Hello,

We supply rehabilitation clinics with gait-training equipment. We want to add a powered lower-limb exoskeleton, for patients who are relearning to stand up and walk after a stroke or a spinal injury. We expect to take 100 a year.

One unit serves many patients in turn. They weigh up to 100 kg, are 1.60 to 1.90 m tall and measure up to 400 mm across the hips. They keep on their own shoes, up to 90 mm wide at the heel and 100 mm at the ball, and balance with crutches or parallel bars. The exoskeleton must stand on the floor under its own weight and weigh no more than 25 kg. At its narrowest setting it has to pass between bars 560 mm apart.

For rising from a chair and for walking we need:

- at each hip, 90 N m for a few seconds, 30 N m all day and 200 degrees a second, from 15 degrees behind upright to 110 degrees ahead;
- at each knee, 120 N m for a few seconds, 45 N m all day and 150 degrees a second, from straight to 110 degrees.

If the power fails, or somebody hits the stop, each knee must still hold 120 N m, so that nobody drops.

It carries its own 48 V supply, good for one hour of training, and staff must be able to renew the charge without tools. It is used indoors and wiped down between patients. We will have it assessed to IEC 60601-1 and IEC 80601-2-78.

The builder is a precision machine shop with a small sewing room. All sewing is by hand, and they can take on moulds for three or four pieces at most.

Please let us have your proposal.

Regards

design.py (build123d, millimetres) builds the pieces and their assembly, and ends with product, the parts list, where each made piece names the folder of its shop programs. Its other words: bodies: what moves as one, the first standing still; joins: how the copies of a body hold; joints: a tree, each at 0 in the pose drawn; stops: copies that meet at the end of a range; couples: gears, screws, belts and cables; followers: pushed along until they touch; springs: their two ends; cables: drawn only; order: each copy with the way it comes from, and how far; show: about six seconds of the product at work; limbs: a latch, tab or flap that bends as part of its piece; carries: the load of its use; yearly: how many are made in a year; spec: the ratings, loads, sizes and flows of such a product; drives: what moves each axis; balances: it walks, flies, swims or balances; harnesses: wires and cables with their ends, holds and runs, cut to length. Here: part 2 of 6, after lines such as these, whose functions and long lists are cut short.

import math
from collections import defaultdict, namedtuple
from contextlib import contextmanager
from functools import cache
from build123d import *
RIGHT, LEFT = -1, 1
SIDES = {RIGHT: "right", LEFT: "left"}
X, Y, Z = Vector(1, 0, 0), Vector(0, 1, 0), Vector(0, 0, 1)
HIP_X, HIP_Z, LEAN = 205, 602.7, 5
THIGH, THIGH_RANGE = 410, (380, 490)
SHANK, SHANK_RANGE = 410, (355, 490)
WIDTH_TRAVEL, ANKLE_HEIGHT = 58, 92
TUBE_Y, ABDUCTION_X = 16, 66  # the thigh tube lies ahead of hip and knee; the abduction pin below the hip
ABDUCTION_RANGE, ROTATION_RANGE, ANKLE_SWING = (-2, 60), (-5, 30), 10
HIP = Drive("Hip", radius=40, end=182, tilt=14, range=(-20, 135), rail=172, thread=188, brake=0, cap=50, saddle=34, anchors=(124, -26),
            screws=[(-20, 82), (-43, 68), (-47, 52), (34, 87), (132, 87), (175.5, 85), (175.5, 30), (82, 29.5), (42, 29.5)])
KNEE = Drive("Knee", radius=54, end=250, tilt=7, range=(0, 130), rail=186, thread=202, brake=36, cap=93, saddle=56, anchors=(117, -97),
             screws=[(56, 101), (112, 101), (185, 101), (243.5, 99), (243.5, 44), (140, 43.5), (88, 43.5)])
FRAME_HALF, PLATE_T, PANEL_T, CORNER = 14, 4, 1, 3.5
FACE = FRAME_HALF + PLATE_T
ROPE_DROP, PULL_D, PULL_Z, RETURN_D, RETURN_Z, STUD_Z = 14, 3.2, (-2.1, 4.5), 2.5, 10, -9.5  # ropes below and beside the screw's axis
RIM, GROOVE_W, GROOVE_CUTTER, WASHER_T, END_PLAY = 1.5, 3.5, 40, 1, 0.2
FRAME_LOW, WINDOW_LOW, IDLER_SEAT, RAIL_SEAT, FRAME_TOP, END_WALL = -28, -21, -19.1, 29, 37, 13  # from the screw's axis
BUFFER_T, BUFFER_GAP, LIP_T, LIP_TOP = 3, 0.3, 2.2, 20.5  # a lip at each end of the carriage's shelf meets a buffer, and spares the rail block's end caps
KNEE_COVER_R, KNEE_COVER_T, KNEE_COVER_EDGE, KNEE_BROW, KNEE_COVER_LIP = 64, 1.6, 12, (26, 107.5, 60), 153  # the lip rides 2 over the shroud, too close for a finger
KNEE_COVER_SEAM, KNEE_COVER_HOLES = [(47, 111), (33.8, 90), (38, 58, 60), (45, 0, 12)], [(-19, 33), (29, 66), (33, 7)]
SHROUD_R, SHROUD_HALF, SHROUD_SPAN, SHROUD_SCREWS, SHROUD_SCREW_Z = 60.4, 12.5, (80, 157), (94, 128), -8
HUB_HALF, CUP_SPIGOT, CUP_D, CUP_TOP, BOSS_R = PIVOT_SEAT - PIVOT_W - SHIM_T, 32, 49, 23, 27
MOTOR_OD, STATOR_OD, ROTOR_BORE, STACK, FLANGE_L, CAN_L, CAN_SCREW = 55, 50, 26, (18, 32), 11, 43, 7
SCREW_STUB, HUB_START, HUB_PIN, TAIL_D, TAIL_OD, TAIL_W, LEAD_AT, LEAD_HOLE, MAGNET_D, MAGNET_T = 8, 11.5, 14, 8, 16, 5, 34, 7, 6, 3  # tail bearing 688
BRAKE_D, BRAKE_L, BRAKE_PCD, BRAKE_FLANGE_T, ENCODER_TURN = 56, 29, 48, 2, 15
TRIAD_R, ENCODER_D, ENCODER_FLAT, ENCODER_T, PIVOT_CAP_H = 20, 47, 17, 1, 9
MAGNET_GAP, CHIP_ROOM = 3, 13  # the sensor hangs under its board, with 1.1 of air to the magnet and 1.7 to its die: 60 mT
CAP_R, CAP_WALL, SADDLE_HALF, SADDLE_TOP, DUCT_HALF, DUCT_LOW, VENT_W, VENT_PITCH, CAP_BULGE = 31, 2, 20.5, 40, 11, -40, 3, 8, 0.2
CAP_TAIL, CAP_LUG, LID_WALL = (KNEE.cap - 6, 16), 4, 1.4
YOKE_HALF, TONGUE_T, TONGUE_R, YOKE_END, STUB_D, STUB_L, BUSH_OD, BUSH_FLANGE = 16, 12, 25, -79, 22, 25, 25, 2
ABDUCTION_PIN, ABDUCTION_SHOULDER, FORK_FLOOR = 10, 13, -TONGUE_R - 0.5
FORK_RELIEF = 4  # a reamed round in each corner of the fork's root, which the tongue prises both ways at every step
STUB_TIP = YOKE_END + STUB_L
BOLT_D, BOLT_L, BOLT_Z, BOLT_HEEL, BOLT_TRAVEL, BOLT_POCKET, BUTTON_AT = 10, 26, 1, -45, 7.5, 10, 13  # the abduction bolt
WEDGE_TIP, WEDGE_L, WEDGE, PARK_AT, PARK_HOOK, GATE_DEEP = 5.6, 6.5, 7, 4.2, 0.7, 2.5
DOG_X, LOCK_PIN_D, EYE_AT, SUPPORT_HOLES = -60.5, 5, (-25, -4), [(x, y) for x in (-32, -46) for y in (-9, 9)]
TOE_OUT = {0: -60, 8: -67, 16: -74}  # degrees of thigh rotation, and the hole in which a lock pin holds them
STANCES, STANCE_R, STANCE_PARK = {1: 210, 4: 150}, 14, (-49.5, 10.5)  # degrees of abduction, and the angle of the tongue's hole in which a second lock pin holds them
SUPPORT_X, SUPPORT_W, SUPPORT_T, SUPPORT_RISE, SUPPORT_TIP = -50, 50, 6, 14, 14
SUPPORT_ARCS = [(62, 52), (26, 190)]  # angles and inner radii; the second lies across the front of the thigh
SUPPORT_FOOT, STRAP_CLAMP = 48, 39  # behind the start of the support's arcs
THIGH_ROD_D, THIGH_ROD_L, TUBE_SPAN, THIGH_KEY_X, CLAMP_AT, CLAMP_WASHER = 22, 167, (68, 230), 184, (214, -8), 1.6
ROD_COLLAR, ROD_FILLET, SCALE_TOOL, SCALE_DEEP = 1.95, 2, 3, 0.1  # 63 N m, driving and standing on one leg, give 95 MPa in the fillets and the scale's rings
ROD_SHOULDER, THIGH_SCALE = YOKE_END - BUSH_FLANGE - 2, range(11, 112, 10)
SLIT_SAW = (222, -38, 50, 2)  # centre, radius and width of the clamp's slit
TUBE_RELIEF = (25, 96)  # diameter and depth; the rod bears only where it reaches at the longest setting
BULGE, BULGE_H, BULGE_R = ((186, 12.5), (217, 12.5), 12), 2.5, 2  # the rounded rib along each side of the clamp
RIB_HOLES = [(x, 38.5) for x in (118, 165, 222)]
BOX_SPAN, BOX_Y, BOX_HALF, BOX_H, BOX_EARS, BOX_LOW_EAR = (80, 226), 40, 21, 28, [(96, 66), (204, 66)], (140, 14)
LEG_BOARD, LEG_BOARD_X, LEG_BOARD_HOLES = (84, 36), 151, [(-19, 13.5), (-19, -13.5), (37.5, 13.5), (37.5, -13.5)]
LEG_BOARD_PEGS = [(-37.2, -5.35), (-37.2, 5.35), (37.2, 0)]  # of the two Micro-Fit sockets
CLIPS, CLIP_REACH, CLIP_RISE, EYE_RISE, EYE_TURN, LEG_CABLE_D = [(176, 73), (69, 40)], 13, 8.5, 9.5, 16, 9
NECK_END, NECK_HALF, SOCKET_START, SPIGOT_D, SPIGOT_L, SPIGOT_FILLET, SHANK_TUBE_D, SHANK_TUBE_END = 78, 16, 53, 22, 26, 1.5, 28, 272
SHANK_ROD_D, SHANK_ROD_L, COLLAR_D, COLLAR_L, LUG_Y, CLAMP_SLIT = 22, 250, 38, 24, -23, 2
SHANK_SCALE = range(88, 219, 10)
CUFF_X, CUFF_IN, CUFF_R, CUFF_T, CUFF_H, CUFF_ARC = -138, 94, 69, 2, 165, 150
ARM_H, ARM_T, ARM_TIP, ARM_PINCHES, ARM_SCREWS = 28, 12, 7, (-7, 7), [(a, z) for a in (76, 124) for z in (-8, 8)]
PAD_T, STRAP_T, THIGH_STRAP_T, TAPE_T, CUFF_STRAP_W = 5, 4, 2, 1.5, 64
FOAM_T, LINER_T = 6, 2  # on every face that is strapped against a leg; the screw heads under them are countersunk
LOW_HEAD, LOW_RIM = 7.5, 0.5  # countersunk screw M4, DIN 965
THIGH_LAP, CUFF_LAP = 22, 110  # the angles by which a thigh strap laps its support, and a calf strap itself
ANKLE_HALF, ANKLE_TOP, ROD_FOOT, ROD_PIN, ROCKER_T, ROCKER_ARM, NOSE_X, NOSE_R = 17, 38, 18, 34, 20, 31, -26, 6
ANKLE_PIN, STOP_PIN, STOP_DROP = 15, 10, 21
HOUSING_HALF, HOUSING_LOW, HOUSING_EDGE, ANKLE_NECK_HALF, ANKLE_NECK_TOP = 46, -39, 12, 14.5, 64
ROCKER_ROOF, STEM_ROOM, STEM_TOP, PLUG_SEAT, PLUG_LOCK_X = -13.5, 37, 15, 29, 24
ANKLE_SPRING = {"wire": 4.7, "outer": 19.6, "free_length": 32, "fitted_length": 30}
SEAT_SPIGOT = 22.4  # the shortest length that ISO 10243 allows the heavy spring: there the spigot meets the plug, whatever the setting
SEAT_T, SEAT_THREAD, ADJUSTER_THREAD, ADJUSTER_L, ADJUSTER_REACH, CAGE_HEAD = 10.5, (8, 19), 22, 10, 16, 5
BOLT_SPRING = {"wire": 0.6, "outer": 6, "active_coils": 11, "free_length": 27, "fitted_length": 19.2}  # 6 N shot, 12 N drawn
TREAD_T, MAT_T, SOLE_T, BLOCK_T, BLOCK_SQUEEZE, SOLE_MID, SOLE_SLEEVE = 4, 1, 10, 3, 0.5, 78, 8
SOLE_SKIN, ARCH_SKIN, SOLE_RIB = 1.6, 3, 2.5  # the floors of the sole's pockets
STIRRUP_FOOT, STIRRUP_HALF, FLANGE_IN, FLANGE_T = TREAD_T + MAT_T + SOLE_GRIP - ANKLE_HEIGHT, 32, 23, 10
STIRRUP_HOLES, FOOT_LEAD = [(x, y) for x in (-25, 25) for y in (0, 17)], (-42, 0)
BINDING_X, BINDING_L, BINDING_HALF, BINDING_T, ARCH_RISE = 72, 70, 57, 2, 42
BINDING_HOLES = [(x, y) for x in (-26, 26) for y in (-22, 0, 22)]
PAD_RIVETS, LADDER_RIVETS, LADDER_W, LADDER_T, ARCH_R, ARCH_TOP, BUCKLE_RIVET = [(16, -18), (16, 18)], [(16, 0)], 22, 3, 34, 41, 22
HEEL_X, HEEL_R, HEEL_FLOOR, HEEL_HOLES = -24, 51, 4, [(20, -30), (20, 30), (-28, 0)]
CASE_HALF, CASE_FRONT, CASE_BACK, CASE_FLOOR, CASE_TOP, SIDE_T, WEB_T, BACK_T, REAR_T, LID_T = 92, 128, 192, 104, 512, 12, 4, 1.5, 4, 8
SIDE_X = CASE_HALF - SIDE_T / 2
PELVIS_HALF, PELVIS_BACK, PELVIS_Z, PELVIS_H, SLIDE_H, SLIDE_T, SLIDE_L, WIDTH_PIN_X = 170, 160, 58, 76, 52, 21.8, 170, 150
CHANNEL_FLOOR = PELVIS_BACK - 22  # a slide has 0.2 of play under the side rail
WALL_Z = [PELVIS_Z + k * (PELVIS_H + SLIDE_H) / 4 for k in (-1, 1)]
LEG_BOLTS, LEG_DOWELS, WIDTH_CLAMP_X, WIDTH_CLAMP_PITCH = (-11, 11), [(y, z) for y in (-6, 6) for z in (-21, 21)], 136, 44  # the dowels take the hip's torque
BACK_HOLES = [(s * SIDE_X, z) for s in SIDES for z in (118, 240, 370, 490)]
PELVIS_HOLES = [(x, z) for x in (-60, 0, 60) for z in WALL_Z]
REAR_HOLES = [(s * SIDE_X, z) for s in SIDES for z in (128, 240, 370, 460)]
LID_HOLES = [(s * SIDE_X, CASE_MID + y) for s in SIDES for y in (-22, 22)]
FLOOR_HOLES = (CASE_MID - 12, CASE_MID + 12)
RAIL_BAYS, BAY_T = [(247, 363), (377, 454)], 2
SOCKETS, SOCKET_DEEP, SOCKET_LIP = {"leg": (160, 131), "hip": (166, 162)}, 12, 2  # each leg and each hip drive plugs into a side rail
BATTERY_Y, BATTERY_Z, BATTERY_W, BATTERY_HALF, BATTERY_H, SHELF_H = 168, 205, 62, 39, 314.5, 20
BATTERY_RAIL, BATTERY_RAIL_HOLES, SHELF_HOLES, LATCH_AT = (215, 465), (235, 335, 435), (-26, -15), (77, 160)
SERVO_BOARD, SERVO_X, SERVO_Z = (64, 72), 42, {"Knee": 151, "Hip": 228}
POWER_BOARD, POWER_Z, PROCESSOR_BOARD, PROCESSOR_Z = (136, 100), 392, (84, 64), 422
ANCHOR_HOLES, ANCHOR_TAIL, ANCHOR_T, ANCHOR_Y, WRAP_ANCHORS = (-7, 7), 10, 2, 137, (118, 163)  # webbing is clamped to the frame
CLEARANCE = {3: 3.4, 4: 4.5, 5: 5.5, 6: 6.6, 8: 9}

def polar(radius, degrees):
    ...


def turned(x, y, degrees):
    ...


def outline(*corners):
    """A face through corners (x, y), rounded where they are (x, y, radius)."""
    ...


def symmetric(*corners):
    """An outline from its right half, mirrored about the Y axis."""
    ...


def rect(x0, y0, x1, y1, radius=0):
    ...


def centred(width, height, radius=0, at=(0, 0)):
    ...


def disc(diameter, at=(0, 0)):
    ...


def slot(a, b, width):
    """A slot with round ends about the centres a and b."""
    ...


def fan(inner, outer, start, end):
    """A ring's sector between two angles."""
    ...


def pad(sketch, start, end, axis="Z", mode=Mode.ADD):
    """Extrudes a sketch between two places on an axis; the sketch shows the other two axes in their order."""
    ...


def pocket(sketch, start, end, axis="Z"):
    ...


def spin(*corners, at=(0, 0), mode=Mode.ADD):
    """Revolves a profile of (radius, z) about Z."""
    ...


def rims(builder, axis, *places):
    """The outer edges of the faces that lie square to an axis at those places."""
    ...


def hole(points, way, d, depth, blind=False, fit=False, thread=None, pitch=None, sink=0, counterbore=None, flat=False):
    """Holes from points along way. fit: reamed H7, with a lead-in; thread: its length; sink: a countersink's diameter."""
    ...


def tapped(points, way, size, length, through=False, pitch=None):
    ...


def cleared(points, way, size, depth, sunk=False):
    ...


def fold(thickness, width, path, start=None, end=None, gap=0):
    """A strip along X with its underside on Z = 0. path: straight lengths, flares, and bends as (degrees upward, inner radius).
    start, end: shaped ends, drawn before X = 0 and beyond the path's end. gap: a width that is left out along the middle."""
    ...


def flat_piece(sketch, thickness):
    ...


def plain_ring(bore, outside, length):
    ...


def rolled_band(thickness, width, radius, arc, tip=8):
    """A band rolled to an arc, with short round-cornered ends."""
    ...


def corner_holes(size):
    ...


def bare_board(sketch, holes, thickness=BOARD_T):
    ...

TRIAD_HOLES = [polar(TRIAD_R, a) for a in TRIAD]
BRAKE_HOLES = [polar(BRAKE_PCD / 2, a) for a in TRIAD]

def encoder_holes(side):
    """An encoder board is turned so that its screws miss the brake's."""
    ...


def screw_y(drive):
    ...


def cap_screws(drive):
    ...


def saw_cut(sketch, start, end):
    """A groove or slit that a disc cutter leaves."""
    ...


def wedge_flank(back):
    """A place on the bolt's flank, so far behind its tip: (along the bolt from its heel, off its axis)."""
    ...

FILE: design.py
def make_brake_flange():
    with BuildPart() as flange:  # the steel face that the brake's disc rubs on
        pad(disc(MOTOR_OD) - disc(TAIL_OD - 2), 0, BRAKE_FLANGE_T)
        cleared([(*p, 0) for p in BRAKE_HOLES], Z, 3, BRAKE_FLANGE_T)
    return flange.part


def make_encoder_plate():
    with BuildPart() as plate:  # on the brake's back
        top = KNEE.brake - BRAKE_FLANGE_T - BRAKE_L
        pad(disc(BRAKE_D + 1) - disc(24), 0, top)
        cleared([(*p, top) for p in BRAKE_HOLES], -Z, 3, top, sunk=True)
        tapped([(*p, top) for side in SIDES for p in encoder_holes(side)], -Z, 3, top, through=True)
    return plate.part


def make_rotor_hub(drive):
    with BuildPart() as hub:
        tip, seat = CAN_L + drive.brake - MAGNET_GAP, ROTOR_BORE / 2 - 0.015
        spin((0, HUB_START), (14, HUB_START), (14, STACK[0] - 2), (seat, STACK[0] - 2), (seat, STACK[1] + 1.5), (seat - 0.5, STACK[1] + 2),
             (TAIL_D / 2 - 0.01, STACK[1] + 2), (TAIL_D / 2 - 0.01, tip - 0.3), (TAIL_D / 2 - 0.3, tip), (0, tip))
        if drive.brake:
            pocket(slot((0, CAN_L + 4), (0, CAN_L + 8), 2), TAIL_D / 2 - 1.2, TAIL_D, "Y")  # key 2 x 2 x 6, DIN 6885
        hole([(0, 0, HUB_START)], Z, SCREW_STUB, 17, blind=True, fit=True)
        hole([(0, 0, tip)], -Z, MAGNET_D + 0.1, MAGNET_T, blind=True, flat=True)
        hole([(0, 14, HUB_PIN)], -Y, 2.5, 28, fit=True)
    return hub.part


def make_hip_rotor_hub():
    return make_rotor_hub(HIP)


def make_knee_rotor_hub():
    return make_rotor_hub(KNEE)


def saddle_seat(drive):
    """A cap's room for the frame and its side plates, and its screws."""
    pocket(rect(-100, -60, 0.2, FRAME_TOP + 2.2), -FACE - 0.1, FACE + 0.1)
    for side in SIDES:
        cleared([(x - drive.end, y - screw_y(drive), side * SADDLE_HALF) for x, y in cap_screws(drive)], Z * -side, 3, 3)


@cache
def knee_cap():
    """A vented bullet that runs out into a saddle over the frame. X is along the motor, from the frame's end."""
    def bullet(wall):  # short enough to clear the hip drive at full flexion with the shortest thigh
        r, tip, nose = CAP_R - wall, KNEE.cap - wall, -KNEE.saddle + 2 * wall + 2
        edges = outline((nose, 0), (nose, 16 - wall), (-2, r, 50 - wall), (tip, r, 17 - wall), (tip, 0)).edges()
        barrel = edges.filter_by(Axis.X).sort_by(Axis.Y)[-1]
        return Face(Wire([*(edges - [barrel]), Edge.make_three_point_arc(barrel @ 0, barrel @ 0.5 + Y * CAP_BULGE, barrel @ 1)]))

    with BuildPart() as cap:
        pad(outline((-KNEE.saddle, 14), (-KNEE.saddle + 14, -12, 10), (-8, -24), (4, -24), (4, 0), (14, 0), (14, 20), (8, SADDLE_TOP + 2, 8), (-KNEE.saddle, SADDLE_TOP + 2)), -SADDLE_HALF, SADDLE_HALF)
        fillet([e for e in rims(cap, Axis.Z, -SADDLE_HALF, SADDLE_HALF) if e.center().Y > 22], 2.5)
        revolve(bullet(0), Axis.X)
        pad(rect(SADDLE_TOP - 2, -FACE, SADDLE_TOP + 4, FACE, 1.5), -KNEE.saddle, 6 - KNEE.saddle, "X")  # a rib stiffens the saddle's end
        pad(centred(2 * DUCT_HALF, 2 * DUCT_HALF, 9, (DUCT_LOW + DUCT_HALF, 0)), 0.2, 88, "X")  # the leads run under the motor to the leg box
        add(Solid.make_loft([Plane.YZ.offset(x) * centred(w, w, w * 9 / 22, (y, 0)).outer_wire() for x, w, y in ((88, 2 * DUCT_HALF, DUCT_LOW + DUCT_HALF), (KNEE.cap - 0.5, 16, -20))]))
        pocket(centred(26, 2 * (DUCT_HALF - CAP_WALL), 7, (DUCT_LOW + CAP_WALL + 13, 0)), 0, 86.5, "X")
        revolve(bullet(CAP_WALL), Axis.X, mode=Mode.SUBTRACT)
        pocket(disc(2 * (CAP_R - CAP_WALL) - 1) & rect(-40, -FACE - 0.1, 40, FACE + 0.1), 0, 10, "X")
        for angle, first, count, length in ((38, 16, 6, 22), (96, 16, 6, 20), (66, 68, 2, 14)):
            vents = [Rot(side * angle, 0, 0) * Pos(first + k * VENT_PITCH, 0, 0) * Solid.extrude(Plane.XZ.offset(-20) * centred(VENT_W, length, VENT_W / 2), Y * 13) for side in SIDES for k in range(count)]
            add(vents, mode=Mode.SUBTRACT)
        saddle_seat(KNEE)
    return cap.part


@cache
def hip_cap():
    """Two cheeks carry the bare motor's round down over the frame. The leads run in a duct behind the motor and leave by a notch."""
    with BuildPart() as cap:
        r, back, half = MOTOR_OD / 2, SADDLE_TOP + 2, DUCT_HALF + CAP_WALL
        pad(outline((0.2, 20), (HIP.cap, 20), (HIP.cap, back, 14), (0.2, back)), -half, half)
        fillet([e for e in rims(cap, Axis.Z, -half, half) if e.center().X > 1 and e.center().Y > 21], 2.5)
        pad(outline((-HIP.saddle, -10, 10), (-14, -24, 20), (0.2, -24), (0.2, back), (-HIP.saddle, back)), -SADDLE_HALF, SADDLE_HALF)
        fillet([e for e in rims(cap, Axis.Z, -SADDLE_HALF, SADDLE_HALF) if e.center().Y > SADDLE_TOP], 2.5)
        add(Solid.make_loft([Plane.YZ.offset(x) * rect(22, -w, back, w, 2.5).outer_wire() for x, w in ((0.2, SADDLE_HALF), (30, half))]))  # the duct's root
        revolve(outline((2 - HIP.saddle, 0), (2 - HIP.saddle, FACE), (-14, r, 40), (0.2, r), (0.2, 0)), Axis.X)
        pocket(disc(MOTOR_OD + 0.6), 0.2, HIP.cap, "X")
        pocket(outline((0, 10), (HIP.cap - LID_WALL, 10), (HIP.cap - LID_WALL, back - CAP_WALL, 12), (0, back - CAP_WALL)), -DUCT_HALF, DUCT_HALF)
        pocket(slot((-HIP.saddle, 0), (14, 0), 10), 30, SADDLE_TOP + 5, "Y")
        saddle_seat(HIP)
    return cap.part


def cap_half(drive, side, inner=False):
    """The caps part along the drive's middle plane. A screw draws the knee's halves together at their tail; its inner half has vents in the nose too."""
    with BuildPart() as half:
        add(hip_cap() if drive is HIP else knee_cap())
        split(bisect_by=Plane.XY, keep=Keep.TOP)
        if drive is KNEE:
            pad(slot(CAP_TAIL, (CAP_TAIL[0] + 1.5, CAP_TAIL[1] - 2), 6.5), 0, 10 if inner else CAP_LUG)
            hole([(*CAP_TAIL, 0)], Z, 2.3 if inner else 3.2, 10)
            if inner:
                for k in range(4):
                    pocket(centred(VENT_W, 17 - 3 * k, VENT_W / 2, (3 - k * VENT_PITCH, 0)), SADDLE_HALF + 0.5, CAP_R + 1)
            else:
                pocket(slot(CAP_TAIL, (KNEE.cap, CAP_TAIL[1]), 6.8), CAP_LUG, CAP_R)
        if side < 0:
            mirror(about=Plane.XY, mode=Mode.REPLACE)
    return half.part


def make_left_hip_cap():
    return cap_half(HIP, -LEFT)


def make_right_hip_cap():
    return cap_half(HIP, -RIGHT)


def make_left_knee_cap():
    return cap_half(KNEE, LEFT)


def make_right_knee_cap():
    return cap_half(KNEE, RIGHT)


def make_left_inner_knee_cap():
    return cap_half(KNEE, -LEFT, inner=True)


def make_right_inner_knee_cap():
    return cap_half(KNEE, -RIGHT, inner=True)


def make_motor_lid():
    """Over the hip motor's encoder, flush with the can."""
    with BuildPart() as lid:
        r, top = MOTOR_OD / 2, HIP.cap - CAN_L
        spin((r - CAP_WALL, 0.2), (r, 0.2), (r, top, 5), (0, top), (0, top - LID_WALL), (r - CAP_WALL, top - LID_WALL, 3))
        for p in TRIAD_HOLES:
            pad(disc(9, p), ENCODER_T, top - 1)
        cleared([(*p, top) for p in TRIAD_HOLES], -Z, 3, top, sunk=True)
        pocket(Rot(0, 0, ENCODER_TURN) * rect(-DUCT_HALF, -r - 1, DUCT_HALF, -TRIAD_R), 0, top - 2.5)  # the lead's way into the duct
    return lid.part


def knee_dome(wall):
    """Round the knee's axis, and from there along a tangent up to the drive's top."""
    r, (x, y, _) = KNEE_COVER_R, KNEE_BROW
    leaves = math.degrees(math.atan2(y, x) + math.acos(r / math.hypot(x, y)))
    quarter = (360 - leaves) / 4
    sketch = outline((r, y, KNEE_COVER_EDGE + 1), KNEE_BROW, *[(*polar(r / polar(1, quarter)[0], leaves + k * quarter), r) for k in (1, 3)])
    with BuildPart(mode=Mode.PRIVATE) as dome:
        half = FACE + KNEE_COVER_T - wall
        pad(Face(sketch.outer_wire().offset_2d(-wall)) if wall else sketch, -half, half)
        fillet(rims(dome, Axis.Z, -half, half), KNEE_COVER_EDGE - wall)
    return dome.part


def make_knee_cover(side):
    """One half of the knee's nose. It lies on a side plate; the shank swings in the slot between the halves."""
    with BuildPart() as cover:
        add(knee_dome(0))
        add(knee_dome(KNEE_COVER_T), mode=Mode.SUBTRACT)
        pocket(outline(*KNEE_COVER_SEAM, (70, -12), (70, KNEE_COVER_SEAM[0][1])), -CUP_TOP, CUP_TOP)
        pocket(fan(30, KNEE_COVER_R + 5, KNEE_COVER_LIP, 360), -NECK_HALF - 0.6, NECK_HALF + 0.6)
        pocket(fan(KNEE_COVER_R - 5.4, KNEE_COVER_R + 5, KNEE_COVER_LIP, 360), -CUP_TOP, CUP_TOP)  # blunts the slot's edge
        pocket(disc(CUP_D + 0.8), -CUP_TOP, CUP_TOP)
        split(bisect_by=Plane.XY, keep=Keep.TOP if side == LEFT else Keep.BOTTOM)
        cleared([(*p, side * FACE) for p in KNEE_COVER_HOLES], Z * side, 3, KNEE_COVER_T)
    return cover.part


def make_left_knee_cover():
    return make_knee_cover(LEFT)


def make_right_knee_cover():
    return make_knee_cover(RIGHT)


def make_sector_shroud():
    """It turns with the sector, and slides out from under the knee's nose to keep the ropes covered."""
    with BuildPart() as shroud:
        rim, half = KNEE.radius + RIM, SHROUD_HALF
        pad(fan(rim, SHROUD_R, *SHROUD_SPAN), -half, half)
        fillet([e for e in shroud.edges().filter_by(GeomType.CIRCLE) if e.radius > rim + 1], 1)
        pocket(disc(2 * (SHROUD_R - KNEE_COVER_T)), PULL_Z[0] - 2.2, PULL_Z[1] + 2.2)
        for a in SHROUD_SCREWS:
            cleared([(*polar(SHROUD_R, a), SHROUD_SCREW_Z)], -Vector(polar(1, a)), 3, SHROUD_R - rim + 0.5, sunk=True)
    return shroud.part


def make_buffer():
    return flat_piece(centred(7.5, 26, 1.5), BUFFER_T)  # 70 Shore A


# ---------------------------------------------------------------- yoke and thigh

def make_yoke():
    with BuildPart() as yoke:
        h, ear, (low, high) = YOKE_HALF, ABDUCTION_SHOULDER, ABDUCTION_RANGE
        inner, outer = ((ear - z * polar(1, a)[1]) / polar(1, a)[0] for a, z in ((low, -ear), (high, ear)))  # at each end of the range a face lies flat on the link's shoulder
        crown = polar(ear / polar(1, (high - low) / 2)[0], (high + low) / 2)
        pad(outline((inner, -ear), (*crown, ear + 1), (outer, ear), (STANCE_PARK[0] + 7, ear, 6), (STANCE_PARK[0] + 3, h, 3), (YOKE_END, h), (YOKE_END, -h), (-26, -h, 6), (-18, -ear, 8)), -h, h, "Y")
        chamfer([e for e in rims(yoke, Axis.Y, -h, h)], 1.5)
        pocket(rect(FORK_FLOOR, -TONGUE_T / 2, 30, TONGUE_T / 2), -h, h)
        hole([(FORK_FLOOR, k * ((TONGUE_T - FORK_RELIEF) / 2 + 0.15), ear) for k in SIDES], -Z, FORK_RELIEF, ear + h, fit=True)  # they dip just under the cheeks, and are masked from the coat
        shot, drawn = BOLT_HEEL + BUTTON_AT + 1, BOLT_HEEL + BUTTON_AT - BOLT_TRAVEL  # the wedge has 1 in hand for wear
        pocket(slot((shot, 0), (drawn, 0), 3.7) + slot((drawn + PARK_HOOK / 2, 0.4), (drawn + PARK_HOOK / 2, PARK_AT), 3.7 + PARK_HOOK), BOLT_Z + 3, h)
        gate = [((shot, 0), (drawn, 0)), ((drawn, 0), (drawn, PARK_AT + 0.7)), ((drawn + PARK_HOOK, PARK_AT), (drawn + PARK_HOOK, PARK_AT + 0.7))]
        for ends in gate:  # a bayonet: swung into its hook, the button keeps the joint free
            pocket(slot(*ends, 5.1), ear - GATE_DEEP, h)
        hole([(0, h, 0)], -Y, ABDUCTION_PIN, 2 * h, fit=True)
        hole([(YOKE_END, 0, 0)], X, BUSH_OD, STUB_L, blind=True, fit=True, flat=True)
        hole([(STUB_TIP, 0, BOLT_Z)], X, BOLT_D, FORK_FLOOR - STUB_TIP, fit=True)
        hole([(x, 0, h) for x in TOE_OUT.values()], -Z, LOCK_PIN_D, 2 * h, fit=True)
        stances = [polar(STANCE_R, a + abduction) for abduction, a in STANCES.items()]
        hole([(x, -h, z) for x, z in (*stances, STANCE_PARK)], Y, LOCK_PIN_D, 2 * h, fit=True)
        tapped([(*p, -h) for p in SUPPORT_HOLES], Z, 5, 11.5)
        for side in SIDES:
            tapped([(DOG_X, side * h, 0)], Y * -side, 5, 5, through=True)
            tapped([(EYE_AT[0], side * h, EYE_AT[1])], Y * -side, 4, 6.7)
    return yoke.part


def make_rotation_bush():
    with BuildPart() as bush:  # 0.04 tight in the yoke
        r, bore = BUSH_OD / 2 + 0.02, STUB_D / 2
        spin((bore + ROD_FILLET, -BUSH_FLANGE), (15, -BUSH_FLANGE), (15, 0), (r, 0), (r, STUB_L - 1.5), (r - 0.4, STUB_L - 0.5), (bore, STUB_L - 0.5), (bore, ROD_FILLET - BUSH_FLANGE))
        hole([(0, -r, DOG_X - YOKE_END)], Y, CLEARANCE[5], 3)
        hole([(r, 0, x - YOKE_END) for x in TOE_OUT.values()], -X, LOCK_PIN_D + 0.3, 2 * r)
    return bush.part


def make_lock_bolt():
    with BuildPart() as bolt:  # 0.05 of play; it runs in lithium grease
        r = BOLT_D / 2 - 0.025
        spin((0, 0), (r, 0), (r, BOLT_L - 0.5), (r - 0.5, BOLT_L), (0, BOLT_L))
        for side in SIDES:
            (tip, thin), (root, thick) = wedge_flank(-1), wedge_flank(WEDGE_L + 1)
            pocket(outline((side * thin, tip), (side * thick, root, 3.2), (side * (thick + 3), root - 3), (side * (thick + 3), tip)), -r, r, "Y")
        hole([(0, 0, 0)], Z, 6.5, BOLT_POCKET - 0.15, blind=True)  # the spring seats on the drill's cone
        tapped([(r, 0, BUTTON_AT)], -X, 3, 2 * r, through=True)
    return bolt.part


def make_lock_button():
    with BuildPart() as button:
        face = ABDUCTION_SHOULDER - BOLT_Z - BOLT_D / 2
        collar, head = face - GATE_DEEP + 1.2, face + 2.8
        spin((0, -5), (1.1, -5), (1.5, -4.6), (1.5, -1.1), (1.1, -1.1), (1.1, 0), (1.8, 0), (1.8, collar), (2.5, collar), (2.5, head), (4.5, head), (4.5, head + 2), (3.5, head + 3), (0, head + 3))
    return button.part


def coil_spring(sizes):
    return plain_ring(sizes["outer"] - 2 * sizes["wire"], sizes["outer"], sizes["fitted_length"])


def make_bolt_spring():
    return coil_spring(BOLT_SPRING)


def make_thigh_rod(side):
    """Z runs from the rod's shoulder toward the knee, Y forward; X is the robot's left."""
    with BuildPart() as rod:
        r, stub, tip = THIGH_ROD_D / 2 - 0.025, STUB_D / 2 - 0.025, ROD_SHOULDER - STUB_TIP + 0.2
        spin((0, tip), (stub - 0.5, tip), (stub, tip + 0.5), (stub, -ROD_COLLAR, ROD_FILLET), (14.5, -ROD_COLLAR), (14.5, 0), (r, 0, ROD_FILLET),
             (r, THIGH_ROD_L - 1), (r - 1, THIGH_ROD_L), (0, THIGH_ROD_L))
        revolve([Plane.XZ * disc(SCALE_TOOL, (r - SCALE_DEEP + SCALE_TOOL / 2, z)) for z in THIGH_SCALE], Axis.Z, mode=Mode.SUBTRACT)
        keys = [length - ABDUCTION_X + ROD_SHOULDER - THIGH_KEY_X for length in THIGH_RANGE]
        pocket(slot((0, keys[0]), (0, keys[1]), 6.1), -r, -r + 3.5, "Y")
        flank = math.degrees(math.asin(2.5 / stub))
        ends = [side * (polar(stub, a + k * flank)[1] - k * 2.55) for a, k in zip(ROTATION_RANGE, (-1, 1))]
        pocket(slot((ends[0], ROD_SHOULDER - DOG_X), (ends[1], ROD_SHOULDER - DOG_X), 5.1), -5.7, -stub, "Y")  # ends the rotation
        for angle, x in TOE_OUT.items():
            hole([(*polar(stub, side * angle), ROD_SHOULDER - x)], -Vector(polar(1, side * angle)), LOCK_PIN_D, 2 * stub, fit=True)
        hole([(0, 0, THIGH_ROD_L)], -Z, 10, 118, blind=True)
    return rod.part


def make_left_thigh_rod():
    return make_thigh_rod(LEFT)


def make_right_thigh_rod():
    return make_thigh_rod(RIGHT)


def make_thigh_tube():
    with BuildPart() as tube:
        (start, end), top, low = TUBE_SPAN, 2 * TUBE_Y, CLAMP_AT[1] - 16
        pad(outline((start, top, 4), (start, 0), (CLAMP_AT[0] - 20, 0, 8), (CLAMP_AT[0] - 14, low, 13), (end, low, 13), (end, top)), -FACE, FACE)
        fillet([e for e in rims(tube, Axis.Z, -FACE, FACE) if e.center().Y < top - 1 and e.center().X > start + 5], 6)
        pad(slot(*BULGE), -FACE - BULGE_H, FACE + BULGE_H)
        fillet(rims(tube, Axis.Z, -FACE - BULGE_H, FACE + BULGE_H), BULGE_R)
        for x, y in RIB_HOLES:  # lugs between the side plates
            foot = [(x + 8, top, 5.5), (x + 14, top)] if x + 8 < end else [(end, top)]
            pad(outline((x, top - 2), (x - 14, top), (x - 8, top, 5.5), (x - 8, y + 5.5, 4), (x + 8, y + 5.5, 4), *foot), -FRAME_HALF, FRAME_HALF)
        saw_cut(disc(2 * SLIT_SAW[2], SLIT_SAW[:2]), -SLIT_SAW[3] / 2, SLIT_SAW[3] / 2)
        hole([(end, TUBE_Y, 0)], -X, THIGH_ROD_D, end - start - TUBE_RELIEF[1], fit=True, sink=THIGH_ROD_D + ROD_FILLET)
        hole([(start, TUBE_Y, 0)], X, *TUBE_RELIEF, blind=True)
        tapped([(THIGH_KEY_X, 0, 0)], Y, 6, 6, through=True)
        for side in SIDES:
            tapped([(*p, side * FRAME_HALF) for p in RIB_HOLES], Z * -side, 4, 9.5)
            hole([(*CLAMP_AT, side * FACE)], Z * -side, CLEARANCE[6], FACE, counterbore=(13, CLAMP_WASHER))
            tapped([(LEG_BOARD_X + a, BOX_Y + b, side * FACE) for a, b in LEG_BOARD_HOLES if b < 0], Z * -side, 3, 5)
            tapped([(*BOX_LOW_EAR, side * FACE)], Z * -side, 3, 7, through=True)
    return tube.part


def make_leg_box(side):
    def hood(wall):
        with BuildPart(mode=Mode.PRIVATE) as shape:
            half, top = BOX_HALF - wall, BOX_H - wall
            pad(outline((BOX_Y - half, 0), (BOX_Y + half, 0), (BOX_Y + half, top, 15 - wall), (BOX_Y - half, top, 15 - wall)), BOX_SPAN[0] + wall, BOX_SPAN[1] - wall, "X")
            fillet([e for e in rims(shape, Axis.X, BOX_SPAN[0] + wall, BOX_SPAN[1] - wall) if e.center().Z > 1], 5 - wall)
        return shape.part

    with BuildPart() as box:
        add(hood(0))
        for x, y in (*BOX_EARS, BOX_LOW_EAR):
            pad(slot((x, y), (x, BOX_Y), 10), 0, 2.5)
        pad(rect(BOX_SPAN[0] + 6, BOX_Y, BOX_SPAN[1] - 6, BOX_Y + BOX_HALF + 2, 1.5), 0, 2.5)  # the lip along its upper edge
        add(hood(2), mode=Mode.SUBTRACT)
        pocket(slot((BOX_Y, 0), (BOX_Y, CLIP_RISE), LEG_CABLE_D + 4), BOX_SPAN[0] - 1, BOX_SPAN[0] + 3, "X")
        pocket(slot((BOX_Y - 13, 0), (BOX_Y - 13, 4), 6), BOX_SPAN[0] - 1, BOX_SPAN[0] + 3, "X")  # the foot's cable
        cleared([(*p, 0) for p in (*BOX_EARS, BOX_LOW_EAR)], Z, 3, 3)
        for d, x, y in ((6, 12, -13), (6, 12, 13), (2.5, 20, 0)):
            pocket(disc(d, (BOX_SPAN[0] + x, BOX_Y + y)), 12, BOX_H)
        if side == RIGHT:
            mirror(about=Plane.XY, mode=Mode.REPLACE)
    return box.part


def make_left_leg_box():
    return make_leg_box(LEFT)


def make_right_leg_box():
    return make_leg_box(RIGHT)


def make_leg_board():
    return bare_board(centred(*LEG_BOARD, 2) - [disc(3, p) for p in LEG_BOARD_PEGS], LEG_BOARD_HOLES)

def cable_clip(bore):
    with BuildPart() as clip:  # the cable runs along X; the clip is pushed over it, and the side plate shuts its mouth
        r, mouth = bore / 2, LEG_CABLE_D / 2
        pad(disc(bore + 5, (0, CLIP_RISE)) & rect(-20, 0, 20, 30), -6, 6, "X")
        pad(outline((-r - 2, 0), (CLIP_REACH + 4, 0), (CLIP_REACH + 4, 2.5), (r + 2, 2.5), (r + 2, CLIP_RISE), (-r - 2, CLIP_RISE)), -6, 6, "X")
        pocket(disc(bore, (0, CLIP_RISE)), -6, 6, "X")
        fillet([e for e in clip.edges().filter_by(GeomType.CIRCLE) if abs(e.radius - r) < 0.01], 0.9)
        pocket(symmetric((mouth, 0), (mouth - 1.2, 4), (mouth - 1.2, CLIP_RISE)), -6, 6, "X")
        cleared([(0, CLIP_REACH, 0)], Z, 3, 3)
    return clip.part


def make_cable_clip():
    return cable_clip(LEG_CABLE_D)


def make_cable_guide():
    return cable_clip(LEG_CABLE_D + 2.5)


def support_layer(thickness, width, inset=0, beyond=0, notch=None):
    """A band that follows the thigh support, its inner face inset from the support's."""
    half, foot, tip = width / 2, SUPPORT_FOOT + beyond, SUPPORT_TIP + beyond
    start = outline((0, half), (-foot, half, 8), (-foot, -half, 8), (0, -half))
    fold(thickness, width, [(angle, radius - inset) for angle, radius in SUPPORT_ARCS], start=start - notch if notch else start,
         end=outline((0, -half), (tip, -half, 12), (tip, half, 12), (0, half)))


def support_centre():
    """Of the support's second arc, in the support's own coordinates."""
    (angle, small), (_, large) = SUPPORT_ARCS
    x, z = polar(large - small, 90 + angle)
    return Vector(x, 0, small + SUPPORT_T + z)


def make_thigh_support(side):
    with BuildPart() as support:
        notch = slot((-SUPPORT_RISE, side * (TOE_OUT[0] - SUPPORT_X)), (-SUPPORT_RISE, -side * SUPPORT_W), LOCK_PIN_D + 2)  # for the lock pin's tip
        support_layer(SUPPORT_T, SUPPORT_W, notch=notch)
        cleared([(y - SUPPORT_RISE, side * (x - SUPPORT_X), SUPPORT_T) for x, y in SUPPORT_HOLES], -Z, 5, SUPPORT_T, sunk=True)
        tapped([(-STRAP_CLAMP, y, 0) for y in ANCHOR_HOLES], Z, 4, SUPPORT_T, through=True)
    return support.part


def make_left_thigh_support():
    return make_thigh_support(LEFT)


def make_right_thigh_support():
    return make_thigh_support(RIGHT)


def make_thigh_foam():
    with BuildPart() as foam:
        support_layer(FOAM_T, SUPPORT_W + 6, FOAM_T, 3)
    return foam.part


def make_thigh_pad():
    with BuildPart() as liner:
        support_layer(LINER_T, SUPPORT_W + 6, FOAM_T + LINER_T, 3)
    return liner.part


def hook_tape(width, radius, arc):
    with BuildPart() as tape:
        fold(TAPE_T, width, [(arc, radius)], start=rect(-2, -width / 2, 0, width / 2), end=rect(0, -width / 2, 2, width / 2))
    return tape.part


def make_thigh_hook_tape():
    angle, radius = SUPPORT_ARCS[1]
    return hook_tape(SUPPORT_W - 4, radius + SUPPORT_T, angle)


def make_thigh_strap():
    """Loop-faced. From its clamp outside the support's foot, round the thigh and onto the hook tape. The spare end is folded back;
    let out, the strap closes on a thigh of 740 with 50 of hook."""
    with BuildPart() as strap:
        half, arc, lap, (back, inner, front) = SUPPORT_W / 2 - 3, sum(angle for angle, _ in SUPPORT_ARCS), SUPPORT_ARCS[1][1] + SUPPORT_T + TAPE_T, (26, 60, 34)
        x, z = turned(SUPPORT_TIP, front - lap, arc)
        turn = support_centre() + Vector(x, 0, z)
        loop = [(90, back), turn.Z + front - inner - back, (90, inner), turn.X + SUPPORT_FOOT + back - inner, (180 - arc, front), SUPPORT_TIP, (THIGH_LAP, lap)]
        spare = [0.2, (-182, THIGH_STRAP_T), 0.2, (-THIGH_LAP, lap + 3 * THIGH_STRAP_T), SUPPORT_TIP + 2, (arc - 178, front + 2 * THIGH_STRAP_T), 55]
        fold(THIGH_STRAP_T, 2 * half, loop + spare, start=rect(-17, -half, 0, half) - [disc(4.2, (STRAP_CLAMP - SUPPORT_FOOT, y)) for y in ANCHOR_HOLES],
             end=outline((0, -half), (8, -half, 7), (8, half, 7), (0, half)))
    return strap.part


# ---------------------------------------------------------------- shank

def make_shank_tube():
    """Z runs from the knee axis toward the ankle."""
    with BuildPart() as tube:
        r, spigot, top = SHANK_TUBE_D / 2 - 0.02, SPIGOT_D / 2 + 0.015, NECK_END - SPIGOT_L
        spin((0, top), (spigot - 0.6, top), (spigot, top + 1), (spigot, NECK_END, SPIGOT_FILLET), (r - 0.4, NECK_END), (r, NECK_END + 0.4), (r, SHANK_TUBE_END - 0.5), (r - 0.5, SHANK_TUBE_END), (0, SHANK_TUBE_END))
        pocket(slot((0, SHANK_TUBE_END - 40), (0, SHANK_TUBE_END + 5), 3.2), -r, -SHANK_ROD_D / 2 + 1, "X")
        hole([(0, 0, SHANK_TUBE_END)], -Z, SHANK_ROD_D, SHANK_TUBE_END - NECK_END - 7, blind=True, fit=True)
        hole([(spigot, 0, NECK_END - SPIGOT_L / 2)], -X, 6, 2 * spigot, fit=True)
        hole([(r, 0, SHANK_TUBE_END - COLLAR_L / 2)], -X, 6.1, 5)
        hole([(-r, 0, -CUFF_X)], X, 6.1, 5)  # keys the cuff arm, where the knee's moment leaves the tube unstressed
    return tube.part


def split_ring(length, pinches=(0,)):
    """The bore, slit and pinch screws of a clamp on the shank tube."""
    saw_cut(rect(-CLAMP_SLIT / 2, LUG_Y - 10, CLAMP_SLIT / 2, 0), -length / 2, length / 2)
    hole([(0, 0, length / 2)], -Z, SHANK_TUBE_D, length, fit=True)
    hole([(-10, LUG_Y, z) for z in pinches], X, CLEARANCE[5], 10)
    tapped([(10, LUG_Y, z) for z in pinches], -X, 5, 10, through=True)


def clamp_sketch():
    with BuildSketch() as sketch:
        Circle(COLLAR_D / 2)
        add(rect(-10, LUG_Y - 6, 10, 0, 2))
        fillet([v for v in sketch.vertices() if abs(abs(v.X) - 10) < 0.01 and v.Y > LUG_Y], CORNER)
    return sketch.sketch


def make_shank_collar():
    with BuildPart() as collar:
        pad(clamp_sketch(), -COLLAR_L / 2, COLLAR_L / 2)
        chamfer(rims(collar, Axis.Z, -COLLAR_L / 2, COLLAR_L / 2), 1.5)
        split_ring(COLLAR_L)
        tapped([(COLLAR_D / 2, 0, 0)], -X, 6, 6, through=True)
    return collar.part


def make_cuff_arm():
    """The cuff's centre lies on X; turned over, the arm serves the other leg. It tapers from its root to its tip."""
    with BuildPart() as arm:
        inner, tip = CUFF_R + CUFF_T, 66
        shift = (ARM_T - ARM_TIP) / (1 + polar(1, tip)[0])
        back, back_r = (CUFF_IN - shift, 0), inner + ARM_T - shift
        with BuildSketch(mode=Mode.PRIVATE) as sketch:
            add(clamp_sketch())
            add(Pos(CUFF_IN, 0) * fan(inner, inner + ARM_T + 1, tip, 186) & disc(2 * back_r, back))
            fillet([v for v in sketch.vertices() if v.Y > 0 and abs(math.hypot(v.X, v.Y) - COLLAR_D / 2) < 0.01 and abs(math.dist((v.X, v.Y), back) - back_r) < 0.01], 24)
            fillet([v for v in sketch.vertices() if v.X > CUFF_IN], 3)
            add(outline(polar(COLLAR_D / 2, -45), (CUFF_IN + polar(inner, 186)[0], polar(inner, 186)[1]), (18, 0)))
            add(Pos(CUFF_IN, 0) * disc(100, polar(inner - 49.1, 171)), mode=Mode.SUBTRACT)  # clears the shell's straight end
        pad(sketch.sketch, -ARM_H / 2, ARM_H / 2)
        split_ring(ARM_H, ARM_PINCHES)
        tapped([(-COLLAR_D / 2, 0, 0)], X, 6, 6, through=True)
        for a, z in ARM_SCREWS:
            thick = back_r - polar(shift, a)[0] - inner + 0.1
            hole([Vector(CUFF_IN, 0, z) + Vector(polar(inner - 0.1, a))], Vector(polar(1, a)), 4, thick + 0.4, thread=thick + 0.4, sink=5.6)  # room for the tip of the head's cone
    return arm.part


def make_cuff_shell():
    with BuildPart() as shell:
        add(rolled_band(CUFF_T, CUFF_H, CUFF_R, CUFF_ARC - 14))
        for a, z in ARM_SCREWS:
            out = Vector(math.sin(turn := math.radians(a - 90 + CUFF_ARC / 2 - 7)), 0, -math.cos(turn))
            hole([Y * z + Z * (CUFF_R + CUFF_T) + out * (CUFF_R - 0.1)], out, 5, CUFF_T + 0.2, sink=LOW_HEAD + 0.2)
    return shell.part


def make_cuff_foam():
    return rolled_band(FOAM_T, CUFF_H + 6, CUFF_R - FOAM_T, CUFF_ARC - 14)


def make_cuff_pad():
    return rolled_band(LINER_T, CUFF_H + 6, CUFF_R - FOAM_T - LINER_T, CUFF_ARC - 14)


def make_cuff_strap():
    """Loop-faced. It goes over the shell, round the calf, and on over the hook tape on its own first turn."""
    with BuildPart() as strap:
        half, radius, rise = CUFF_STRAP_W / 2, CUFF_R + CUFF_T, STRAP_T + TAPE_T
        fold(STRAP_T, CUFF_STRAP_W, [(180, radius), 0.2, (180, radius + rise / 2), 0.2, (CUFF_LAP, radius + rise)], start=rect(-2, -half, 0, half),
             end=outline((0, -half), (12, -half, 11), (12, half, 11), (0, half)))
    return strap.part


def make_cuff_hook_tape():
    return hook_tape(50, CUFF_R + CUFF_T + STRAP_T, CUFF_LAP + 30)


def make_shank_rod():
    """Z runs from the ankle axis toward the knee, X outward. Keyway and scale lie on the sides, where the ankle's moment leaves the rod unstressed;
    its plain front and back take 65 MPa from 500 N on the ball of the foot, and 130 from 1000 N."""
    with BuildPart() as rod:
        r, top = SHANK_ROD_D / 2 - 0.025, ROD_FOOT + SHANK_ROD_L
        spin((0, ROD_FOOT), (r - 1, ROD_FOOT), (r, ROD_FOOT + 1), (r, top - 1), (r - 1, top), (0, top))
        keys = [length - SHANK_TUBE_END + COLLAR_L / 2 for length in SHANK_RANGE]
        pocket(slot((0, keys[0]), (0, keys[1]), 6.1), -r, 2.5 - r, "X")
        for z in SHANK_SCALE:
            pocket(centred(8, 1.1, 0, (0, z)), r - 0.3, r, "X")
        hole([(r, 0, ROD_PIN)], -X, 6, 2 * r, fit=True)
        hole([(0, 0, top)], -Z, 12, 136, blind=True)
    return rod.part


# ---------------------------------------------------------------- ankle and foot

def ankle_body():
    """A rounded body that runs out in a neck round the shank rod."""
    with BuildPart(mode=Mode.PRIVATE) as body:
        pad(Rot(0, 0, -90) * symmetric((HOUSING_HALF, HOUSING_LOW, 34), (HOUSING_HALF, ANKLE_TOP, 20), (ANKLE_NECK_HALF, ANKLE_TOP, 10), (ANKLE_NECK_HALF, ANKLE_NECK_TOP)), -ANKLE_HALF, ANKLE_HALF)
        fillet([e for e in rims(body, Axis.Z, -ANKLE_HALF, ANKLE_HALF) if e.center().X < ANKLE_NECK_TOP - 1], HOUSING_EDGE)
    return body.part


def make_ankle_housing():
    """Its outer face looks along +Z; turned round, it serves the other leg."""
    with BuildPart() as housing:
        add(ankle_body())
        pocket(centred(2 * HOUSING_HALF + 2, ROCKER_T + 2.2), HOUSING_LOW - 1, ROCKER_ROOF, "X")
        pocket(centred(STEM_ROOM, ROCKER_T + 2.2, 6.5), ROCKER_ROOF, STEM_TOP, "X")
        for side in SIDES:
            pocket(slot((side * ROCKER_ARM, 0), (side * HOUSING_HALF, 0), ADJUSTER_THREAD + 2), PLUG_SEAT, ANKLE_NECK_TOP, "X")
        hole([(0, 0, ANKLE_HALF)], -Z, ANKLE_PIN, 2 * ANKLE_HALF, fit=True)
        hole([(-STOP_DROP, 0, ANKLE_HALF)], -Z, STOP_PIN, 2 * ANKLE_HALF, fit=True)
        hole([(ROD_PIN, 0, ANKLE_HALF)], -Z, 6, 2 * ANKLE_HALF, fit=True)
        hole([(ANKLE_NECK_TOP, 0, 0)], -X, SHANK_ROD_D, ANKLE_NECK_TOP - ROD_FOOT + 0.5, blind=True, fit=True, flat=True)
        hole([(PLUG_SEAT, side * ROCKER_ARM, 0) for side in SIDES], -X, ADJUSTER_THREAD, PLUG_SEAT - ROCKER_ROOF, thread=ADJUSTER_REACH, pitch=1.5, blind=True)
        tapped([(PLUG_LOCK_X, side * ROCKER_ARM, ANKLE_HALF) for side in SIDES], -Z, 5, 7.5, through=True)  # a brass-tipped screw locks each plug
    return housing.part


def make_stirrup():
    """Its flange lies inward, toward -Z; turned round, it serves the other foot."""
    with BuildPart() as stirrup:
        half, reach, under = ROCKER_T / 2, ROCKER_ARM + NOSE_R, NOSE_X - NOSE_R
        with BuildSketch(mode=Mode.PRIVATE) as sketch:
            add(Rot(0, 0, -90) * symmetric((STIRRUP_HALF, STIRRUP_FOOT), (STIRRUP_HALF, STIRRUP_FOOT + 14, 10), (25, -45, 14), (reach, under, NOSE_R), (reach, NOSE_X),
                                           (ROCKER_ARM - NOSE_R, NOSE_X), (ROCKER_ARM - NOSE_R, NOSE_X - 4, 4), (16.5, NOSE_X - 4, 4), (12, -10, 20), (12, 13.5, 11)))
            with Locations([(NOSE_X, side * ROCKER_ARM) for side in SIDES]):
                Circle(NOSE_R)
        pad(sketch.sketch, -half, half)
        pad(rect(STIRRUP_FOOT, -STIRRUP_HALF, STIRRUP_FOOT + FLANGE_T, STIRRUP_HALF), -FLANGE_IN, 0)
        pocket(outline((STIRRUP_FOOT + FLANGE_T, -22, 5), (STIRRUP_FOOT + FLANGE_T, 22, 5), (-38, 10, 5), (-38, -10, 5)), -half, half)
        width, swing = STOP_PIN + 0.1, ANKLE_SWING - math.degrees(0.05 / STOP_DROP)
        pocket(fan(STOP_DROP - width / 2, STOP_DROP + width / 2, 180 - swing, 180 + swing), -half, half)
        for side in SIDES:  # the slot's ends bed on half of the stop pin's round
            pocket(disc(width, polar(STOP_DROP, 180 + side * swing)), -half, half)
        hole([(0, 0, half)], -Z, ANKLE_PIN + 2, ROCKER_T, fit=True)
        for inward in sorted({y for _, y in STIRRUP_HOLES}):
            tapped([(STIRRUP_FOOT, x, -y) for x, y in STIRRUP_HOLES if y == inward], X, 6, FLANGE_T if inward else FLANGE_T + 1, through=bool(inward))
    return stirrup.part


def make_spring_seat():
    with BuildPart() as seat:  # a piston in the housing's bore
        top, (low, high) = SEAT_T + SEAT_SPIGOT, SEAT_THREAD
        spin((0, 0), (9.6, 0), (10.1, 0.5), (10.1, SEAT_T), (4.9, SEAT_T), (4.9, top - 0.4), (4.5, top), (0, top))
        hole([(0, 0, top)], -Z, CLEARANCE[5], top - high, blind=True, flat=True)
        tapped([(0, 0, high)], -Z, 5, high - low)
    return seat.part


def make_ankle_spring():
    return coil_spring(ANKLE_SPRING)


def make_ankle_adjuster():
    with BuildPart() as plug:  # it lies sunk in the housing, and is turned with a pin spanner
        r = ADJUSTER_THREAD / 2
        spin((0, 0), (r - 1, 0), (r, 1), (r, ADJUSTER_L - 1), (r - 1, ADJUSTER_L), (0, ADJUSTER_L))
        hole([(0, 0, ADJUSTER_L)], -Z, 5.2, ADJUSTER_L, counterbore=(9, ADJUSTER_L - CAGE_HEAD))
        hole([(side * 7.2, 0, ADJUSTER_L) for side in SIDES], -Z, 3, 4, blind=True)
    return plug.part


def sole_sketch():
    with BuildSketch() as sketch:
        m = SOLE_MID
        add(outline((-76, m - 50, 14), (-52, m - 54, 8), (-52, -10, 8), (38, -10, 12), (72, m - 58, 50), (150, m - 59, 120), (205, m - 30, 38), (205, m + 44, 42), (135, m + 58, 120), (-76, m + 52, 50)))
    return sketch.sketch


def sole_screws():
    return [(BINDING_X + b, SOLE_MID + a) for a, b in BINDING_HOLES] + [(HEEL_X + a, SOLE_MID + b) for a, b in HEEL_HOLES]


def sole_pockets():
    """About the foot's middle line: four lanes between ribs under the insole, and one pocket with islands under the heel cup."""
    toe, r, rib = BINDING_X + BINDING_L / 2 + 5, 5.2, SOLE_RIB / 2
    tips = [[(152, -50, 40), (181, -37, 8), (191, -23 - rib, r)], [(191, -23 + rib, r), (198, -rib, r)], [(198, rib, r), (196, 23 - rib, r)], [(196, 23 + rib, r), (177, 42, 14), (137, 49, 40)]]
    lanes = [outline((toe, tip[0][1], r), *tip, (toe, tip[-1][1], r)) for tip in tips]
    inside = HEEL_R - 3
    heel = outline((33, -14, r), (33, inside, r), (-inside, inside, inside), (-inside, -36, 36), (-6, -36, 20))
    return [*lanes, Pos(HEEL_X, 0) * (heel - [disc(9, p) for p in [*HEEL_HOLES[1:], (2, 2)]])]


def make_sole(side):
    """Solid from the stirrup to the arch, which carries the forefoot's load at roll-over; pocketed under heel cup, binding and insole."""
    with BuildPart() as sole:
        pad(sole_sketch(), 0, SOLE_T)
        for sketch in sole_pockets():
            pocket(Pos(0, SOLE_MID) * sketch, SOLE_SKIN, SOLE_T)
        for sketch in (outline((32, -18, 5.2), (32, 21, 5.2), (-32, 21, 5.2), (-32, -2, 8), (0, -18, 12)), rect(-32, 31, 32, 51, 5.2)):
            pocket(Pos(BINDING_X, SOLE_MID) * sketch, ARCH_SKIN, SOLE_T)
        pocket(disc(8, FOOT_LEAD), 0, SOLE_T)
        if side == LEFT:
            mirror(about=Plane.XZ, mode=Mode.REPLACE)
        hole([(x, -side * y, SOLE_T) for x, y in STIRRUP_HOLES], -Z, SOLE_SLEEVE + 0.2, SOLE_T)
        tapped([(x, -side * y, SOLE_T) for x, y in sole_screws()], -Z, 4, SOLE_T, through=True)
    return sole.part


def make_left_sole():
    return make_sole(LEFT)


def make_right_sole():
    return make_sole(RIGHT)


def sole_layer(thickness):
    with BuildPart() as layer:
        pad(sole_sketch(), 0, thickness)
        hole([(*p, 0) for p in STIRRUP_HOLES], Z, 14, thickness)
    return layer.part


def make_tread():
    return sole_layer(TREAD_T)


def make_insole():
    m, start = SOLE_MID, BINDING_X + BINDING_L / 2 + 2
    return flat_piece(outline((start, m - 51, 3), (149, m - 53, 116), (201, m - 27, 35), (201, m + 41, 39), (135, m + 52, 116), (start, m + 50, 3)), 2)


def make_ankle_block():
    with BuildPart() as block:
        pad(rect(-STIRRUP_HALF, -ROCKER_T / 2, STIRRUP_HALF, FLANGE_IN, 3), 0, BLOCK_T)
        hole([(*p, 0) for p in STIRRUP_HOLES], Z, SOLE_SLEEVE + 0.4, BLOCK_T)
    return block.part


def make_heel_cup():
    with BuildPart() as cup:
        def horseshoe(r):
            return outline((36, -r), (36, r), (-r, r, r), (-r, -r, r))

        pad(horseshoe(HEEL_R), 0, 52)
        pocket(horseshoe(HEEL_R - 3.5), HEEL_FLOOR, 52)
        pocket(outline((40, HEEL_FLOOR), (4, HEEL_FLOOR), (-8, 18, 8), (-40, 20, 8), (-42, 60), (40, 60)), -HEEL_R, HEEL_R, "Y")
        pocket(centred(26, 24, 7, (0, 31)), -HEEL_R, 0, "X")
        for side in SIDES:  # blunts the tab's edges
            pocket(outline((side * 27.8, 53), (side * 29.8, 24, 6), (side * 36, 20.5), (side * 36, 53)), -HEEL_R, -30, "X")
        cleared([(*p, HEEL_FLOOR) for p in HEEL_HOLES], -Z, 4, HEEL_FLOOR, sunk=True)
    return cup.part


def make_binding_plate():
    """A channel across the sole; it starts at the top of one cheek and runs down."""
    with BuildPart() as plate:
        cheek = outline((0, -BINDING_L / 2), (26, -BINDING_L / 2 + 6, 8), (26, BINDING_L / 2 - 6, 8), (0, BINDING_L / 2)) - [disc(4.2, p) for p in PAD_RIVETS + LADDER_RIVETS]
        fold(BINDING_T, BINDING_L, [(90, 3), 2 * (BINDING_HALF - 5), (90, 3)], start=Rot(0, 0, 180) * cheek, end=cheek)
        cleared([(5, y, BINDING_HALF + x) for x, y in BINDING_HOLES], -X, 4, BINDING_T)
    return plate.part


def arch(thickness, width, path, rivets):
    """A strap that rises from its rivets in one cheek of the binding."""
    with BuildPart() as strap:
        tongue = outline((0, width / 2), (-ARCH_RISE, width * 0.42, 6), (-ARCH_RISE, -width * 0.42, 6), (0, -width / 2))
        fold(thickness, width, path, start=tongue - [disc(4.2, (x - ARCH_RISE - 3, y)) for x, y in rivets])
    return strap.part


def make_instep_pad():
    with BuildPart() as instep:
        add(arch(PAD_T, 76, [(90, ARCH_R), ARCH_TOP, (75, ARCH_R), 3], PAD_RIVETS))
        hole([(ARCH_R, side * BUCKLE_RIVET, ARCH_R + PAD_T + ARCH_TOP / 2) for side in SIDES], X, 4.2, PAD_T)
    return instep.part


def make_hip_pad():
    return flat_piece(slot((0, 0), (0, 14), 62), 5)


# ---------------------------------------------------------------- torso frame

def make_pelvis_bar():
    with BuildPart() as bar:
        floor = CHANNEL_FLOOR
        pad(centred(2 * PELVIS_HALF, PELVIS_H, 5, (0, PELVIS_Z)), CASE_FRONT, PELVIS_BACK, "Y")
        pocket(centred(400, SLIDE_H, 0, (0, PELVIS_Z)), floor, PELVIS_BACK, "Y")
        for side in SIDES:
            pocket(rect(side * 100, 0, side * 200, 120), PELVIS_BACK - 1, PELVIS_BACK, "Y")  # the clamp bears on the slide, not on the walls
            pocket(centred(120, 40, 9, (side * 70, PELVIS_Z)), CASE_FRONT, floor, "Y")
            tapped([(side * WIDTH_CLAMP_X + k * WIDTH_CLAMP_PITCH / 2, PELVIS_BACK - 1, z) for k in (-1, 1) for z in WALL_Z], -Y, 6, 14)
            tapped([(side * SIDE_X, PELVIS_BACK, z) for z in WALL_Z], -Y, 6, 16)
            hole([(side * WIDTH_PIN_X, floor, PELVIS_Z)], -Y, 6, floor - CASE_FRONT, fit=True)
        tapped([(x, CASE_FRONT, z) for x, z in PELVIS_HOLES], Y, 5, 12)
    return bar.part


def make_width_slide():
    """X runs outward and ends at the hip frame; Y is back."""
    with BuildPart() as slide:
        half, pin = SLIDE_T / 2, WIDTH_PIN_X - HIP_X + FRAME_HALF
        pad(outline((0, 0.05 - SLIDE_H / 2), (0, SLIDE_H / 2 - 0.05), (-SLIDE_L, SLIDE_H / 2 - 0.05, 4), (-SLIDE_L, 0.05 - SLIDE_H / 2, 4)), -half, half, "Y")
        pocket(rect(8 - SLIDE_L, -18, -27, 18, 8), -half + 5, half, "Y")
        pocket(slot((pin, 0), (pin - WIDTH_TRAVEL, 0), 6.1), -half, half, "Y")
        tapped([(0, 0, z) for z in LEG_BOLTS], -X, 8, 19)
        hole([(0, y, z) for y, z in LEG_DOWELS], -X, 5, 14, blind=True, fit=True)
    return slide.part


def make_width_clamp():
    with BuildPart() as clamp:
        pad(centred(62, PELVIS_H + 6, 6), 0, 6)
        cleared([(k * WIDTH_CLAMP_PITCH / 2, z - PELVIS_Z, 0) for k in (-1, 1) for z in WALL_Z], Z, 6, 6)
    return clamp.part


def make_side_rail(side):
    with BuildPart() as rail:
        outer, inner, way = side * CASE_HALF, side * (CASE_HALF - SIDE_T), X * -side
        low, high = PELVIS_Z - PELVIS_H / 2, PELVIS_Z + PELVIS_H / 2
        pad(outline((CASE_FRONT, high), (PELVIS_BACK, high), (PELVIS_BACK, low), (PELVIS_BACK + 16, low), (PELVIS_BACK + 16, CASE_FLOOR, 6.5), (CASE_BACK, CASE_FLOOR),
                    (CASE_BACK, CASE_TOP), (CASE_FRONT, CASE_TOP)), inner, outer, "X")
        pocket(disc(7, (PELVIS_BACK - 2, high - 2)), inner, outer, "X")  # corner relief
        front, back, land = CASE_FRONT + 10, CASE_BACK - 10, ANCHOR_Y + 5  # the front flange is wider at the webbing's screws
        pocket(outline((land, CASE_FLOOR + 14, 7), (back, CASE_FLOOR + 14, 7), (back, CASE_TOP - 16, 7), (front, CASE_TOP - 16, 7), (front, 187, 7), (land, 177, 7)), inner, outer - side * WEB_T, "X")
        for (low, high), z in zip(RAIL_BAYS, BATTERY_RAIL_HOLES[1:]):  # between the screws, flanges and web are thinner
            pocket(rect(CASE_FRONT + 4, low, CASE_BACK - 4, high, 7) - disc(12, (BATTERY_Y, z)), inner, outer - side * BAY_T, "X")
        cleared([(side * SIDE_X, PELVIS_BACK + 16, z) for z in WALL_Z], -Y, 6, 16)
        tapped([(x, CASE_FRONT, z) for x, z in BACK_HOLES if x * side > 0], Y, 4, 8)
        tapped([(x, CASE_BACK, z) for x, z in REAR_HOLES if x * side > 0], -Y, 4, 10, through=True)
        tapped([(x, y, CASE_TOP) for x, y in LID_HOLES if x * side > 0], -Z, 4, 10)
        cleared([(outer, y, CASE_FLOOR + LID_T / 2) for y in FLOOR_HOLES], way, 4, SIDE_T, sunk=True)
        tapped([(outer, *p) for p in SOCKETS.values()], way, 16, WEB_T, through=True, pitch=1)
        tapped([(outer, ANCHOR_Y, z + k) for z in WRAP_ANCHORS for k in ANCHOR_HOLES], way, 4, SIDE_T, through=True)
        tapped([(outer, BATTERY_Y, z) for z in BATTERY_RAIL_HOLES], way, 4, WEB_T, through=True)
        hole([(outer, BATTERY_Y, BATTERY_Z - SHELF_H / 2)], way, 12, WEB_T)
        hole([(outer, BATTERY_Y + y, BATTERY_Z - SHELF_H / 2) for y in SHELF_HOLES], way, 3.4, WEB_T)
    return rail.part


def make_left_side_rail():
    return make_side_rail(LEFT)


def make_right_side_rail():
    return make_side_rail(RIGHT)


def make_back_plate():
    with BuildPart() as plate:
        pad(symmetric((CASE_HALF, 18, 8), (CASE_HALF, 160, 20), (132, 200, 20), (132, 340, 30), (CASE_HALF, 430, 30), (CASE_HALF, CASE_TOP + LID_T, 3)), 0, BACK_T)
        for side in SIDES:
            pocket(slot((side * 112, 215), (side * 112, 330), 20), 0, BACK_T)
        cleared([(*p, 0) for p in BACK_HOLES], Z, 4, BACK_T)
        cleared([(*p, 0) for p in PELVIS_HOLES], Z, 5, BACK_T)
    return plate.part


def board_studs():
    boards = [(SERVO_BOARD, side * SERVO_X, z) for side in SIDES for z in SERVO_Z.values()] + [(POWER_BOARD, 0, POWER_Z), (PROCESSOR_BOARD, 0, PROCESSOR_Z)]
    return [(x + a, z + b) for size, x, z in boards for a, b in corner_holes(size)]
